**Vacuum suction cup, 75 mm, with threaded connector**

**Who and why**
- The buyer builds vacuum grippers for a large battery and car maker, and its prices are reopened every year.
- Its robots lift cartons, filled bags and textured sheet, often from uneven stacks.
- Cups wear. The buyer counts the cost of years of replacements, not only the first purchase.

**What it must do**
- Hold 173 N at -0.7 bar on a smooth, dry plate. This carries 8.8 kg from above with twofold safety, or 4.4 kg from the side with fourfold safety.
- Give 16 mm of stroke, driven by the vacuum alone, and spring back when vented.
- Settle on faces up to 10° out of square.
- Pass air through a clear 10 mm bore.
- Keep drawing air when a soft bag is sucked in.
- Leave no metal marks on the goods.

**Fit**
- Nominal cup diameter: 75 mm.
- Height beyond the holder's face: at most 40 mm.
- Mass: at most 60 g.
- Holder: female G3/8 port to ISO 228-1, threaded 12 mm deep, with a mouth chamfer up to 19.3 mm across. Its face is flat or has the wide ISO 1179-1 spot face, 28 mm across and up to 2 mm deep.
- The port joint must be airtight without tape or sealant.

**Environment**
- 10 to 45 °C indoors, with some oil on the sheet.
- Battery plants allow less than 1% each of copper, zinc and nickel in any metal.

**Volume, price and service**
- 10,000 a year.
- Complete unit: at most $12. Restoring a worn one: at most $8.
- A fitter changes it at the machine with common hand tools.

**Maker**
- A small shop for moulded elastomers and machined metal.
- Its lathe has no tooling for grooves in an end face.

**Design reasoning**

**What 173 N and 16 mm ask for**

At -0.7 bar the outside air presses with 0.07 N/mm². Holding 173 N takes 173 / 0.07 = 2,470 mm², a circle 56 mm across. A 75 mm lip has 4,420 mm², so there is area to spare, but only while the lip stays spread. The danger is a rim that is dragged inward.

From the side, 4.4 kg is 43 N. It acts at the load's own centre, beyond the lip, so it peels the lip and bends the joint at the holder.

A face 10° out of square makes one side of a 75 mm rim touch 75 × sin 10° = 13 mm before the other. That fits within the 16 mm stroke.

**One fold, not none and not two**

A plain cup is lowest and cheapest. Its only travel is the flattening of its cone, which here is 6.8 mm deep. That is under half the stroke.

One fold supplies the rest. The underside of the throat stands 10.7 mm above the chamber floor straight below it, so 6.8 + 10.7 = 17.5 mm is available for 16 mm. A second fold of the same shape adds about 2 × 8.8 mm and takes the height from 35.5 to 53 mm, past the 40 mm limit. I choose one fold and a conical lip.

**Two hardnesses in one cup**

A lip soft enough for textured sheet is too soft to be a spring and carry the load. A wall firm enough for that leaks on texture. I use polyurethane of 30 Shore A for the lip and 70 Shore A for the bellows. Polyurethane resists wear and oil, and at 45 °C the heat resistance of silicone buys nothing.

Injection grades of thermoplastic polyurethane are hardly sold as soft as 30 Shore A, so both are two-part cast grades. The lip is poured onto the part-cured bellows and the two cure as one. At 10,000 a year this pays for two moulds and saves a gluing step.

The firm wall runs unbroken round the waist and flares out behind the lip to 68 mm. It keeps the lip from being dragged inward, though on a slippery dry plate not quite up to 173 N. In front of it lies a soft skin of 1.2 mm, and the outer 3.5 mm of the rim is soft right through. In the 34 mm throat the soft grade runs out at a slant of 14°, so its edge is no notch.

**The fold as hinge, spring and stop**

The lower cone is 2.4 mm thick and the upper one 2.3 mm. They meet in a bead 64.6 mm across and 3.6 mm high, which is 5.8 mm wide from the inside of the fold outward. The bead is the hoop that resists buckling inward; the thinner cones bend and spring back.

Under a stiff workpiece the folded wall lands on the chamber floor. Eight bumps, 0.9 mm high, keep the back of the flare from clinging to the fold.

A soft bag can be drawn through the throat, so four pads support it there. Channels 5 mm wide and 1.5 mm deep between them keep the port open. The pads stand 2.9 mm above the highest metal.

**What gets thrown away**

The cup could be cast straight onto the G3/8 connector, which saves a thread and a piece. Every worn cup would then scrap about 10 g of finished connector. The $8 for restoring a unit decides against it.

A neck stretched over a plain flanged stub needs no insert. But a neck hole of 21 mm must stretch by 67% to pass a 35 mm flange, and a small flange relies on friction that oil takes away.

So a small aluminium collar is cast into the neck, and the connector screws into it. The collar is 35 mm across, with a 21 mm hub. Less six 3 mm key holes, its disc gives the polyurethane 573 mm² to bear on: 173 / 573 = 0.30 MPa. The collar weighs 4.6 g and is lost with the cup; the connector is used again.

The thread is M16 × 1. The connector is hollow for a 10 mm hexagon, 11.7 mm across its corners. At the 14.6 mm thread relief that leaves 1.5 mm of wall. An M14 thread with a 12.6 mm relief would leave under 0.5 mm.

**One hole for air and key**

The hexagon runs right through the connector at 10.1 mm across flats. It passes the air and takes a standard key through the cup's mouth, so no outside flats are needed. There are no cables or hoses on the cup; vacuum comes through the holder.

**Sealing the port without trusting its chamfer**

The parallel thread carries load but does not seal. A seal close to the thread would sit over a chamfer up to 19.3 mm across. I put a stock 19 × 1.5 mm NBR O-ring outside it, in a groove 19.4 mm inside and 23.8 mm outside.

The shoulder is 27 mm across, so it enters the 28 mm spot face and seats metal on metal outside the groove. The groove's depth of 1.15 mm then sets the squeeze. Stretched, the cord is 1.486 mm thick, so it is squeezed 0.34 mm, or 23%.

Tightening with 8 N·m loads the thread with 2.4 kN at a friction of 0.145; at 0.18 it gives only about 2.0 kN. The pull and the ring take about 0.17 kN each, the ring's share being an estimate, so over 1.6 kN stays on the seat. A side load of 43 N with its centre 50 mm beyond the lip makes 43 × 85.5 mm = 3.7 N·m. On the narrow seat outside the groove, one side starts to lift at about 1.6 kN × 6.1 mm = 10 N·m. The M16 joint, with less preload and a smaller seat, lifts earlier, perhaps even under this side load; its limit is still to be worked out.

The shoulder is 2.5 mm high. In a spot face 2 mm deep, the 30 mm flange above it still clears the holder by 0.5 mm.

**Sealing the cup to the connector**

The neck's end has a ridge on a 25 mm circle. When the flange seats on the collar's hub, it squeezes the ridge by 0.6 mm of the 4.4 mm of polyurethane there, or 14%. The metal seat sets the squeeze, so the fitter cannot overdo it.

**Making the pieces**

- **Connector:** turned from 6061-T6 bar, which stays under the limits on copper, zinc and nickel; brass and 7075 do not. With no face-grooving tool on the lathe, a 2 mm end mill cuts the 2.2 mm groove. The socket is broached, then the piece is anodised.
- **Collar:** the same alloy, turned and tapped in one chucking, then drilled and anodised.
- **Bellows:** cast round the primed collar in a mould that parts at the bead, with a split ring for the waist. The neck has 1° of draft. The core is 53 mm across at the fold and leaves through an opening of about 35 mm, so the throat stretches by half, once, before the lip is on it.
- **Lip:** cast on in a second mould, with a polished half for the sealing face.

**Assembly and change at the machine**

The O-ring goes over the G3/8 thread into its groove, where its stretch holds it. A key holds the connector while the cup is gripped by its neck and screwed down with 4 N·m. The unit then goes into the holder with 8 N·m.

Loosening the connector takes about 7 N·m, so the cup comes off first. The key can also hold the connector.

**Check against the brief**

- **173 N at -0.7 bar:** missed on a slippery dry plate. I estimate 179 N at a friction of 0.7, still to be tested, but 171 N at 0.42, just short. Before release the firm flare must be stiffened until the estimate passes 173 N at 0.42 too and pull tests on so slippery a dry plate confirm it. This may cost some fit on textured sheet, and some stroke if the lip no longer flattens fully. How much thicker the flare must be, and whether the soft skin or the lip's back gives the room, is still to be worked out; the model still has the flare without this stiffening. Oily sheet needs a lower rating, and leakage on cartons and textured sheet is to be tested.
- **8.8 kg from above, 4.4 kg from the side:** both to be tested, and the first is just missed on a slippery dry plate. It is half of the 173 N, and half of 171 N carries only 8.7 kg. The second needs a friction of at least 43 / 173 = 0.25, and a load whose centre lies far beyond the lip can peel it or work the M16 joint. At 0.25 nothing is left against slipping, and oil can take the friction lower, so the load could fall. Before release, tests on oiled sheet must set its ratings at no more than half the load that lets go, and side tests must find how far out the load's centre may lie.
- **16 mm stroke:** to be tested, both full folding by vacuum and spring-back. The geometry leaves 17.5 mm.
- **10° out of square:** to be tested. The travel covers the 13 mm needed at first contact; fully folded, no tilt is left.
- **10 mm bore:** met; the hexagon's pilot bore is 10.2 mm right through.
- **Air past a soft bag:** to be tested, since thin film can sag into the channels. The four total 30 mm², so flow is slower.
- **No metal marks:** met for stiff goods, as metal ends 2.9 mm below the pads. To be tested with thin bags, which can sag into the 21 mm opening between the pads.
- **75 mm diameter:** met.
- **Height:** met, 35.5 mm.
- **Mass:** met, under 50 g.
- **Holder fit:** met for flat faces and wide spot faces; the 10 mm stud fits the 12 mm of thread. The narrow 23 mm spot face is given up.
- **Airtight port:** squeeze stays between about 14 and 30% at the tolerances; leakage is to be tested. The groove's depth must be gauged from the shoulder.
- **10 to 45 °C and oil:** suits polyurethane and NBR. But polyurethane is softer at 45 °C, so the flare must be worked out, and its pull tests run, at that heat too.
- **Metal limits:** met by 6061, with at most 0.4% copper, 0.25% zinc and 0.05% nickel against 1% each.
- **10,000 a year:** suits bar turning. It means about 40 cups each working day, so the cavities in the two moulds must be worked out from the cure times.
- **$12 and $8:** not costed; both sums must be done before release, and the cup's life tested, as it sets how often the second is paid. The reused connector, stock O-ring and bonding in the mould serve them; the lost collar and the milled groove work against them.
- **Change with hand tools:** a 10 mm key and a grip on the neck; to be tested with oily hands. 4 N·m is 188 N round a neck under 7 mm high, so a strap wrench may be needed.

The spot to watch is the inner edge of the bond in the throat. I estimate 21% strain there at full fold, so it needs a life test.

design.py (build123d, millimetres) builds the pieces and their assembly, and ends with product, the parts list, where each made piece names the folder of its shop programs. Its other words: bodies: what moves as one, the first standing still; joins: how the copies of a body hold; joints: a tree, each at 0 in the pose drawn; holds_by: the pair that keeps a setting, or hand, or load; order: each copy with the way it comes from, and how far; show: about six seconds of the product at work; stands: false if it is held, hung or bolted down; mounted: what a wall, door or bench holds; flexes: a piece that bends as the hinge; part_of: the larger machine; in_place: wound, tied or threaded where it sits; carries: the load of its use; yearly: how many are made in a year; spec: the ratings, loads, sizes and flows of such a product; turn: leaves its place by turning; tools: tool points with their payload; tolerances: datums, sizes and fits that matter, by piece.

FILE: design.py
"""Bellows suction cup, 75 mm, 1.5 convolutions, with a G3/8 male connector. It stands lip upward.

A soft lip is cast onto a firmer bellows, whose neck is cast round a threaded collar. The aluminium connector screws
into that collar, and is used again when the cup is worn.
Vacuum at the one port folds the bellows and holds the workpiece. There is no drive, cable or board.
"""

from math import cos, radians, sin, sqrt, tan

from build123d import *


# Ratings.
STROKE = 16  # the lip flattens and the bellows folds shut
TILT = 10  # each way, about any line across the fold
HOLDING_N, VACUUM_BAR = 173, -0.7  # the pull at which a smooth, dry workpiece breaks away
SAFETY = 2  # on that pull, for a workpiece lifted from above; twice as much from the side
BORE = 10
GRAMS = 46

# Connector. Heights count from the end of the thread. It is tightened in the holder with 8 N m.
THREAD_D, THREAD_PITCH = 16.662, 25.4 / 19  # G3/8 A, ISO 228-1; drawn plain
THREAD_CHAMFER = 1
STUD_L = 10  # under one diameter, as pipe studs are; it strips at over four times the 2.4 kN of tightening
RELIEF_D, RELIEF_W, RELIEF_CHAMFER = 14.6, 2.7, 0.7
SHOULDER_D, SHOULDER_H = 27, 2.5  # seats on a flat face, or in the wide spot face of a G3/8 port to ISO 1179-1, 28 across and up to 2 deep
FLANGE_D, FLANGE_T = 30, 1.6  # seats on the collar, and presses the neck's sealing ridge
SPIGOT_D, SPIGOT_PITCH, SPIGOT_L, SPIGOT_CHAMFER = 16, 1, 6, 0.6  # M16 x 1; four turns in the collar strip at over 10 kN
SPIGOT_RELIEF_D, SPIGOT_RELIEF_W, SPIGOT_RELIEF_CHAMFER = 14.6, 1.5, 0.4
SOCKET = BORE + 0.1  # for a 10 mm key to ISO 2936; it is the air passage too
PILOT_D, MOUTH_D = 10.2, 12.2
EDGE, ROOT_R = 0.3, 0.5  # radii of small outer edges and of turned inner corners

# Port seal. The O-ring lies in a groove in the shoulder's face, outside the port's chamfer. The shoulder seats on the holder, metal on metal,
# on both sides of the groove, whose depth thus sets the squeeze. The ring's stretch keeps it on the inner wall, and vacuum presses it there too.
O_RING_BORE, O_RING_CORD = 19, 1.5  # a metric stock size
GROOVE_D, GROOVE_W, GROOVE_EDGE_R = O_RING_BORE + 0.4, 2.2, 0.2  # the diameter is the inner wall's; tumbling rounds the edges
GROOVE_DEPTH, GROOVE_TOLERANCE = 1.15, 0.05

# Collar: it carries the load, bonded into the neck and keyed through its holes.
# The cup is screwed on with 4 N m, about half of it for the seal, so it comes off again before the connector leaves its holder.
COLLAR_D, COLLAR_T, COLLAR_R = 35, 1.6, 0.5  # it backs the pads too
HUB_D, HUB_L, HUB_LEAD = 21, 5.4, 0.3
KEY_HOLES, KEY_HOLE_D, KEY_CIRCLE = 6, 3, 29

THREAD_L = STUD_L - RELIEF_W
GROOVE_R = (GROOVE_D + GROOVE_W) / 2
GROOVE_Z = STUD_L + GROOVE_DEPTH
FLANGE_Z = STUD_L + SHOULDER_H
SEAT_Z = FLANGE_Z + FLANGE_T
SPIGOT_Z = SEAT_Z + SPIGOT_RELIEF_W
CONNECTOR_L = SEAT_Z + SPIGOT_L

# Lip. Heights of lip and bellows count from the end of the neck.
LIP_GRADE = "cast polyurethane, 30 Shore A"
LIP_D, CUP_H, LIP_SLOPE = 75, 32, 23
RIM_T, RIM_R, RIM_BACK_R, CREST_R = 2.6, 1.3, 0.4, 2
RIM_W = 1.8  # the flat behind the rim
THROAT_D, THROAT_Z, THROAT_R = 34, 22, 3.5
WAIST_R = 1.8

# Bond. The firm wall runs unbroken round the waist, which is the hinge, and flares out behind the lip.
# The flare keeps the lip from being dragged inward up to the holding force; the whole sealing face and the rim stay soft.
BOND_Z = 20
SCARF = 14  # from the axis: in the throat the soft grade runs out at this slant, so its edge is no notch
SKIN = 1.2  # of soft polyurethane over throat and flare
FLARE_D, FLARE_R = 68, 0.6  # the bond comes out here, where the lip hardly bends
BUMPS, BUMP_CIRCLE, BUMP_R, BUMP_H = 8, 58, 1.8, 0.9  # keep the flare from clinging to the folded bellows

# Bellows. The bead is the hoop that keeps the fold from buckling inward.
BELLOWS_GRADE = "cast polyurethane, 70 Shore A"
BEAD_D, BEAD_Z, BEAD_T = 64.6, 11, 3.6
BEAD_TOP_R, BEAD_BOTTOM_R = 1.6, 1
CREASE_D, CREASE_R = 61, 0.6
UPPER_SLOPE, LOWER_SLOPE = 31, 25
FOLD_D, FOLD_R = 53, 2
WALL = 2.4
NECK_D, NECK_EDGE_R, NECK_DRAFT = 42.5, 0.5, 1
NECK_BLEND_R, MOAT_R = 3, 1

# Pads: they stop a soft workpiece that is drawn into the throat, and the channels between them keep the port open.
# Under a stiff workpiece the stroke ends when the folded wall lands on the floor just outside them.
PADS, PAD_OUTER_D, PAD_INNER_D, PAD_Z, PAD_EDGE_R = 4, 32, 21.2, 9.5, 0.2
CHANNEL_W, CHANNEL_DEPTH, CHANNEL_R = 5, 1.5, 0.4
LEDGE_D, LEDGE_Z = 19.2, 7.5
RING_AT, RING_ANGLE = 21.6, 134  # a raised oval on the chamber's floor
RING_L, RING_W, RING_LINE, RING_H = 5, 3.8, 0.5, 0.2

# Neck seal: a ridge in a recess of the neck's end. When the connector seats on the collar's hub, it squeezes the ridge
# and the polyurethane under it by 14% (11 to 17% at the tolerances). That takes 200 N, whose friction keeps the cup from working loose.
RECESS_D, RECESS_DEPTH = FLANGE_D + 0.6, 1.4  # takes the connector's flange, and leaves the ridge room to bulge
SEAL_D, SEAL_W, SEAL_SQUEEZE = 25, 1.8, 0.6  # the ridge ends flush with the neck, and the hub stands back by the squeeze
NECK_Z = SEAT_Z - SEAL_SQUEEZE
BED_Z = SEAL_SQUEEZE + HUB_L  # the collar's top, above the end of the neck


def meet(a, slope_a, b, slope_b):
    """Where the lines through a and b meet, each at its slope in degrees."""
    m, n = tan(radians(slope_a)), tan(radians(slope_b))
    r = (b[1] - a[1] + m * a[0] - n * b[0]) / (m - n)
    return r, a[1] + m * (r - a[0])


def along(point, slope, r):
    """The place at radius r on the line through point."""
    return r, point[1] + (r - point[0]) * tan(radians(slope))


def beside(point, slope, distance):
    """The place at that distance above the line through point, square to it."""
    return point[0] - distance * sin(radians(slope)), point[1] + distance * cos(radians(slope))


# A point (r, z) on each cone of the cup.
THROAT_CENTRE = (THROAT_D / 2 + THROAT_R, THROAT_Z)
LIP_FACE = beside(THROAT_CENTRE, LIP_SLOPE, THROAT_R)
LIP_BACK = (LIP_D / 2 - RIM_W, CUP_H - RIM_T)
CHAMBER_ROOF = beside(THROAT_CENTRE, -UPPER_SLOPE, -THROAT_R)
FOLD_CENTRE = along(beside(CHAMBER_ROOF, -UPPER_SLOPE, -FOLD_R), -UPPER_SLOPE, FOLD_D / 2 - FOLD_R)
CHAMBER_FLOOR = beside(FOLD_CENTRE, LOWER_SLOPE, -FOLD_R)
UPPER_CREASE = (CREASE_D / 2, BEAD_Z + BEAD_T)
BOND_FOOT = (THROAT_CENTRE[0] - sqrt(THROAT_R**2 - (THROAT_Z - BOND_Z) ** 2), BOND_Z)
FLARE_FACE = beside(LIP_FACE, LIP_SLOPE, -SKIN)
FLARE_EDGE = along(LIP_BACK, LIP_SLOPE, FLARE_D / 2)
BUMP_CENTRE = beside(along(LIP_BACK, LIP_SLOPE, BUMP_CIRCLE / 2), LIP_SLOPE, BUMP_R - BUMP_H)
LOWER_CREASE = meet(beside(CHAMBER_FLOOR, LOWER_SLOPE, -WALL), LOWER_SLOPE, (0, BEAD_Z), 0)


def section(corners):
    """The sketch of a half section, through corners (r, z, fillet radius)."""
    with BuildSketch(Plane.XZ) as sketch:
        with BuildLine():
            Polyline(*[corner[:2] for corner in corners], close=True)
        make_face()
        for r, z, radius in corners:
            if radius:
                fillet(sketch.vertices().sort_by_distance((r, z, 0))[0], radius)
    return sketch.sketch


def collar_corners():
    """The collar's outside from the end of the hub to the top."""
    return [
        (HUB_D / 2 - HUB_LEAD, 0, 0),
        (HUB_D / 2, HUB_LEAD, 0),
        (HUB_D / 2, HUB_L - COLLAR_T, COLLAR_R),
        (COLLAR_D / 2, HUB_L - COLLAR_T, COLLAR_R),
        (COLLAR_D / 2, HUB_L, COLLAR_R),
    ]


def make_collar():
    """Origin: the end of the hub."""
    bore = [(SPIGOT_D / 2, HUB_L, 0), (SPIGOT_D / 2, HUB_LEAD, 0), (SPIGOT_D / 2 + HUB_LEAD, 0, 0)]
    with BuildPart() as collar:
        revolve(section(collar_corners() + bore), Axis.Z)
        # Key holes.
        with PolarLocations(KEY_CIRCLE / 2, KEY_HOLES):
            Hole(KEY_HOLE_D / 2)
    return collar.part


def cup_section():
    """Lip and bellows as one wall."""
    return section([
        # Across the end of the neck: the recess, with the sealing ridge in it.
        (HUB_D / 2, RECESS_DEPTH, 0),
        (SEAL_D / 2 - SEAL_W / 2, RECESS_DEPTH, EDGE),
        (SEAL_D / 2 - SEAL_W / 6, 0, EDGE),
        (SEAL_D / 2 + SEAL_W / 6, 0, EDGE),
        (SEAL_D / 2 + SEAL_W / 2, RECESS_DEPTH, EDGE),
        (RECESS_D / 2, RECESS_DEPTH, EDGE),
        (RECESS_D / 2 + RECESS_DEPTH / 2, 0, EDGE),
        # Up the outside: neck, lower cone, bead, upper cone, waist, back of the lip, rim.
        (NECK_D / 2, 0, NECK_EDGE_R),
        (*meet(LOWER_CREASE, LOWER_SLOPE, (NECK_D / 2, 0), 90 - NECK_DRAFT), NECK_BLEND_R),
        (*LOWER_CREASE, CREASE_R),
        (BEAD_D / 2, BEAD_Z, BEAD_BOTTOM_R),
        (BEAD_D / 2, BEAD_Z + BEAD_T, BEAD_TOP_R),
        (*UPPER_CREASE, CREASE_R),
        (*meet(UPPER_CREASE, -UPPER_SLOPE, LIP_BACK, LIP_SLOPE), WAIST_R),
        (*LIP_BACK, CREST_R),
        (LIP_D / 2, CUP_H - RIM_T, RIM_BACK_R),
        (LIP_D / 2, CUP_H, RIM_R),
        # Down the inside: sealing face, throat, fold, floor, pads.
        (*meet(LIP_FACE, LIP_SLOPE, (0, CUP_H), 0), CREST_R),
        (*meet(LIP_FACE, LIP_SLOPE, CHAMBER_ROOF, -UPPER_SLOPE), THROAT_R),
        (*meet(CHAMBER_ROOF, -UPPER_SLOPE, CHAMBER_FLOOR, LOWER_SLOPE), FOLD_R),
        (*along(CHAMBER_FLOOR, LOWER_SLOPE, PAD_OUTER_D / 2), MOAT_R),
        (PAD_OUTER_D / 2, PAD_Z, PAD_EDGE_R),
        (PAD_INNER_D / 2, PAD_Z, PAD_EDGE_R),
        # Through the neck: the ledge that covers the collar, and the collar's bed.
        (PAD_INNER_D / 2, LEDGE_Z, EDGE),
        (LEDGE_D / 2, LEDGE_Z, PAD_EDGE_R),
        (LEDGE_D / 2, BED_Z, 0),
        *[(r, z + SEAL_SQUEEZE, radius) for r, z, radius in reversed(collar_corners()[2:])],
    ])


def soft_section():
    """All that lies on the lip's side of the bond."""
    start, edge_slope = along(BOND_FOOT, 90 - SCARF, THROAT_D / 2), 90 + LIP_SLOPE
    return section([
        (0, start[1], 0),
        (*start, 0),
        (*meet(BOND_FOOT, 90 - SCARF, FLARE_FACE, LIP_SLOPE), THROAT_R - SKIN),
        (*meet(FLARE_FACE, LIP_SLOPE, FLARE_EDGE, edge_slope), FLARE_R),
        (*meet((0, THROAT_Z), 0, FLARE_EDGE, edge_slope), 0),
        (LIP_D, THROAT_Z, 0),
        (LIP_D, 2 * CUP_H, 0),
        (0, 2 * CUP_H, 0),
    ])


def make_bellows():
    """Origin: the end of the neck."""
    ring_r, ring_z = along(CHAMBER_FLOOR, LOWER_SLOPE, RING_AT)
    floor = Plane(Rot(0, 0, RING_ANGLE) * Pos(ring_r, 0, ring_z) * Rot(0, -LOWER_SLOPE, 0))
    with BuildPart() as bellows:
        revolve(cup_section(), Axis.Z)
        revolve(soft_section(), Axis.Z, mode=Mode.SUBTRACT)
        # Keys through the collar's holes.
        with BuildSketch(Plane.XY.offset(BED_Z)), PolarLocations(KEY_CIRCLE / 2, KEY_HOLES):
            Circle(KEY_HOLE_D / 2)
        extrude(amount=-COLLAR_T)
        # Bumps on the back of the flare.
        with Locations((0, 0, BUMP_CENTRE[1])), PolarLocations(BUMP_CENTRE[0], BUMPS):
            Sphere(BUMP_R, arc_size2=0, rotation=(0, -LIP_SLOPE, 0), align=None)
        # Channels between the pads.
        for k in range(PADS):
            with BuildSketch(Plane.YZ.rotated((0, 0, (k + 0.5) * 360 / PADS))), Locations((0, PAD_Z)):
                RectangleRounded(CHANNEL_W, 2 * CHANNEL_DEPTH, CHANNEL_R)
            extrude(amount=PAD_OUTER_D / 2 + MOAT_R, mode=Mode.SUBTRACT)
        # Ring on the chamber's floor.
        with BuildSketch(floor.offset(RING_H)):
            Ellipse(RING_L / 2, RING_W / 2)
            Ellipse(RING_L / 2 - RING_LINE, RING_W / 2 - RING_LINE, mode=Mode.SUBTRACT)
        extrude(amount=-WALL / 2)
    return bellows.part


def make_lip():
    """Origin: the foot of the bond."""
    down = Pos(0, 0, -BOND_Z)
    with BuildPart() as lip:
        revolve(down * cup_section(), Axis.Z)
        revolve(down * soft_section(), Axis.Z, mode=Mode.INTERSECT)
    return lip.part


def stud_corners():
    """The connector's outside from the end of the thread to the flange."""
    return [
        (THREAD_D / 2 - THREAD_CHAMFER, 0, 0),
        (THREAD_D / 2, THREAD_CHAMFER, 0),
        (THREAD_D / 2, THREAD_L, 0),
        (RELIEF_D / 2, THREAD_L + RELIEF_CHAMFER, 0),
        (RELIEF_D / 2, STUD_L, 0),
        (SHOULDER_D / 2, STUD_L, EDGE),
        (SHOULDER_D / 2, FLANGE_Z, ROOT_R),
        (FLANGE_D / 2, FLANGE_Z, EDGE),
    ]


def spigot_corners():
    """The connector's outside from the flange to the end of the spigot."""
    return [
        (FLANGE_D / 2, SEAT_Z, EDGE),
        (SPIGOT_RELIEF_D / 2, SEAT_Z, 0),
        (SPIGOT_RELIEF_D / 2, SPIGOT_Z - SPIGOT_RELIEF_CHAMFER, 0),
        (SPIGOT_D / 2, SPIGOT_Z, 0),
        (SPIGOT_D / 2, CONNECTOR_L - SPIGOT_CHAMFER, 0),
        (SPIGOT_D / 2 - SPIGOT_CHAMFER, CONNECTOR_L, 0),
    ]


def make_connector():
    """Origin: the end of the thread."""
    sink = (MOUTH_D - PILOT_D) / 2
    passage = [(MOUTH_D / 2, CONNECTOR_L, 0), (PILOT_D / 2, CONNECTOR_L - sink, 0), (PILOT_D / 2, sink, 0), (MOUTH_D / 2, 0, 0)]
    with BuildPart() as connector:
        revolve(section(stud_corners() + spigot_corners() + passage), Axis.Z)
        # O-ring groove in the shoulder's face.
        with BuildSketch(Plane.XY.offset(STUD_L)):
            Circle(GROOVE_D / 2 + GROOVE_W)
            Circle(GROOVE_D / 2, mode=Mode.SUBTRACT)
        extrude(amount=GROOVE_DEPTH, mode=Mode.SUBTRACT)
        fillet(connector.edges(Select.LAST).group_by(Axis.Z)[0], GROOVE_EDGE_R)
        # Hexagon socket, right through: the key enters by either end.
        with BuildSketch():
            RegularPolygon(SOCKET / 2, 6, major_radius=False)
        extrude(amount=CONNECTOR_L, mode=Mode.SUBTRACT)
    return connector.part


def make_o_ring():
    with BuildPart() as o_ring:
        Torus((O_RING_BORE + O_RING_CORD) / 2, O_RING_CORD / 2)
    return o_ring.part


if __name__ == "__main__":
    assembly = Compound(children=[
        Location((0, 0, 0)) * make_connector(),  # Connector-1
        Location((0, 0, GROOVE_Z - O_RING_CORD / 2)) * make_o_ring(),  # O-ring-1
        Location((0, 0, SEAT_Z)) * make_collar(),  # Collar-1
        Location((0, 0, NECK_Z)) * make_bellows(),  # Bellows-1
        Location((0, 0, NECK_Z + BOND_Z)) * make_lip(),  # Lip-1
    ])

TOP = NECK_Z + CUP_H

product = {
    "name": "Bellows suction cup 75 mm with G3/8 connector",
    "yearly": 10000,
    "pieces": {
        "Connector": {"folder": "connector", "material": "aluminium 6061-T6", "finish": "dark grey anodised aluminium",
                      "threads": [{"male": True, "d": THREAD_D, "pitch": THREAD_PITCH, "from": [0, 0, 0], "to": [0, 0, THREAD_L]},
                                  {"male": True, "d": SPIGOT_D, "pitch": SPIGOT_PITCH, "from": [0, 0, CONNECTOR_L], "to": [0, 0, SPIGOT_Z]}]},
        "Collar": {"folder": "collar", "material": "aluminium 6061-T6", "finish": "dark grey anodised aluminium",
                   "threads": [{"male": False, "d": SPIGOT_D, "pitch": SPIGOT_PITCH, "from": [0, 0, 0], "to": [0, 0, HUB_L]}]},
        "O-ring": {"bought": f"ORING {O_RING_BORE}x{O_RING_CORD}", "material": "rubber NBR"},
        "Bellows": {"folder": "bellows", "material": "rubber", "grade": BELLOWS_GRADE, "finish": "#1479bd plastic"},
        "Lip": {"folder": "lip", "material": "rubber", "grade": LIP_GRADE, "finish": "#93d3f5 plastic"},
    },
    # Only the bellows' neck stands still: its cones fold, and its throat and flare go with the lip
    "bodies": {"neck": ["Connector-1", "O-ring-1", "Collar-1", "Bellows-1"], "lip": ["Lip-1"]},
    "joins": [
        ["Lip-1", "Bellows-1", "overmould"],
        ["Bellows-1", "Collar-1", "overmould"],
        ["O-ring-1", "Connector-1", "press"],  # held by its own stretch
    ],
    # The bellows is guide, hinge, stop and return spring; the workpiece and the vacuum move it.
    "joints": [{"name": "fold", "type": "turn-slide", "on": "neck", "moves": "lip", "at": [0, 0, NECK_Z + FOLD_CENTRE[1]],
                "axis": [0, 0, -1], "about": [0, 1, 0], "range": {"slide": [0, STROKE], "turn": [-TILT, TILT]},
                "flexes": "Bellows-1", "holds_by": "load"}],
    "tools": [{"on": "Lip-1", "at": [0, 0, TOP], "payload_kg": round(HOLDING_N / SAFETY / 9.81, 1)}],
    "order": [
        {"put": ["Connector-1"]},
        {"put": ["O-ring-1"], "from": [0, 0, -1], "travel": 15},
        {"group": "cup", "steps": [{"put": ["Collar-1"]}, {"put": ["Bellows-1"], "in_place": "poured"}, {"put": ["Lip-1"], "in_place": "poured"}]},
        # A key holds the connector; the cup is gripped by its neck and screwed down until the collar seats.
        {"put": ["@cup"], "from": [0, 0, 1], "travel": 10},
    ],
    "show": [
        {"move": {"fold.turn": TILT, "fold.slide": STROKE / 8}, "seconds": 0.8},
        {"move": {"fold.turn": -TILT}, "seconds": 1.4},
        {"move": {"fold.turn": 0}, "seconds": 0.7},
        {"move": {"fold.slide": STROKE}, "seconds": 1.3},
        {"move": {"fold.slide": STROKE}, "seconds": 0.6},
        {"move": {"fold.slide": 0}, "seconds": 1.2},
    ],
    "carries": [{"on": ["Lip-1"], "newtons": HOLDING_N, "way": [0, 0, 1]}],
    "spec": {
        "size": [LIP_D, LIP_D, TOP],
        "grams": GRAMS,
        "mates": [["Connector-1", "G3/8"]],
        "flows": [{"of": "air", "bar": VACUUM_BAR, "in": [0, 0, NECK_Z + THROAT_Z], "out": [0, 0, 2], "bore": BORE}],
    },
    # The floor of the O-ring groove, from the shoulder's face.
    "tolerances": {"Connector": {"general": "ISO 2768-mK", "datums": [[GROOVE_R + GROOVE_W, 0, STUD_L]],
                                 "features": [{"at": [GROOVE_R, 0, GROOVE_Z], "place": GROOVE_TOLERANCE, "ra": 0.8}]}},
    "stands": False,
    "mounted": ["Connector-1"],
    "part_of": "vacuum gripper",
}
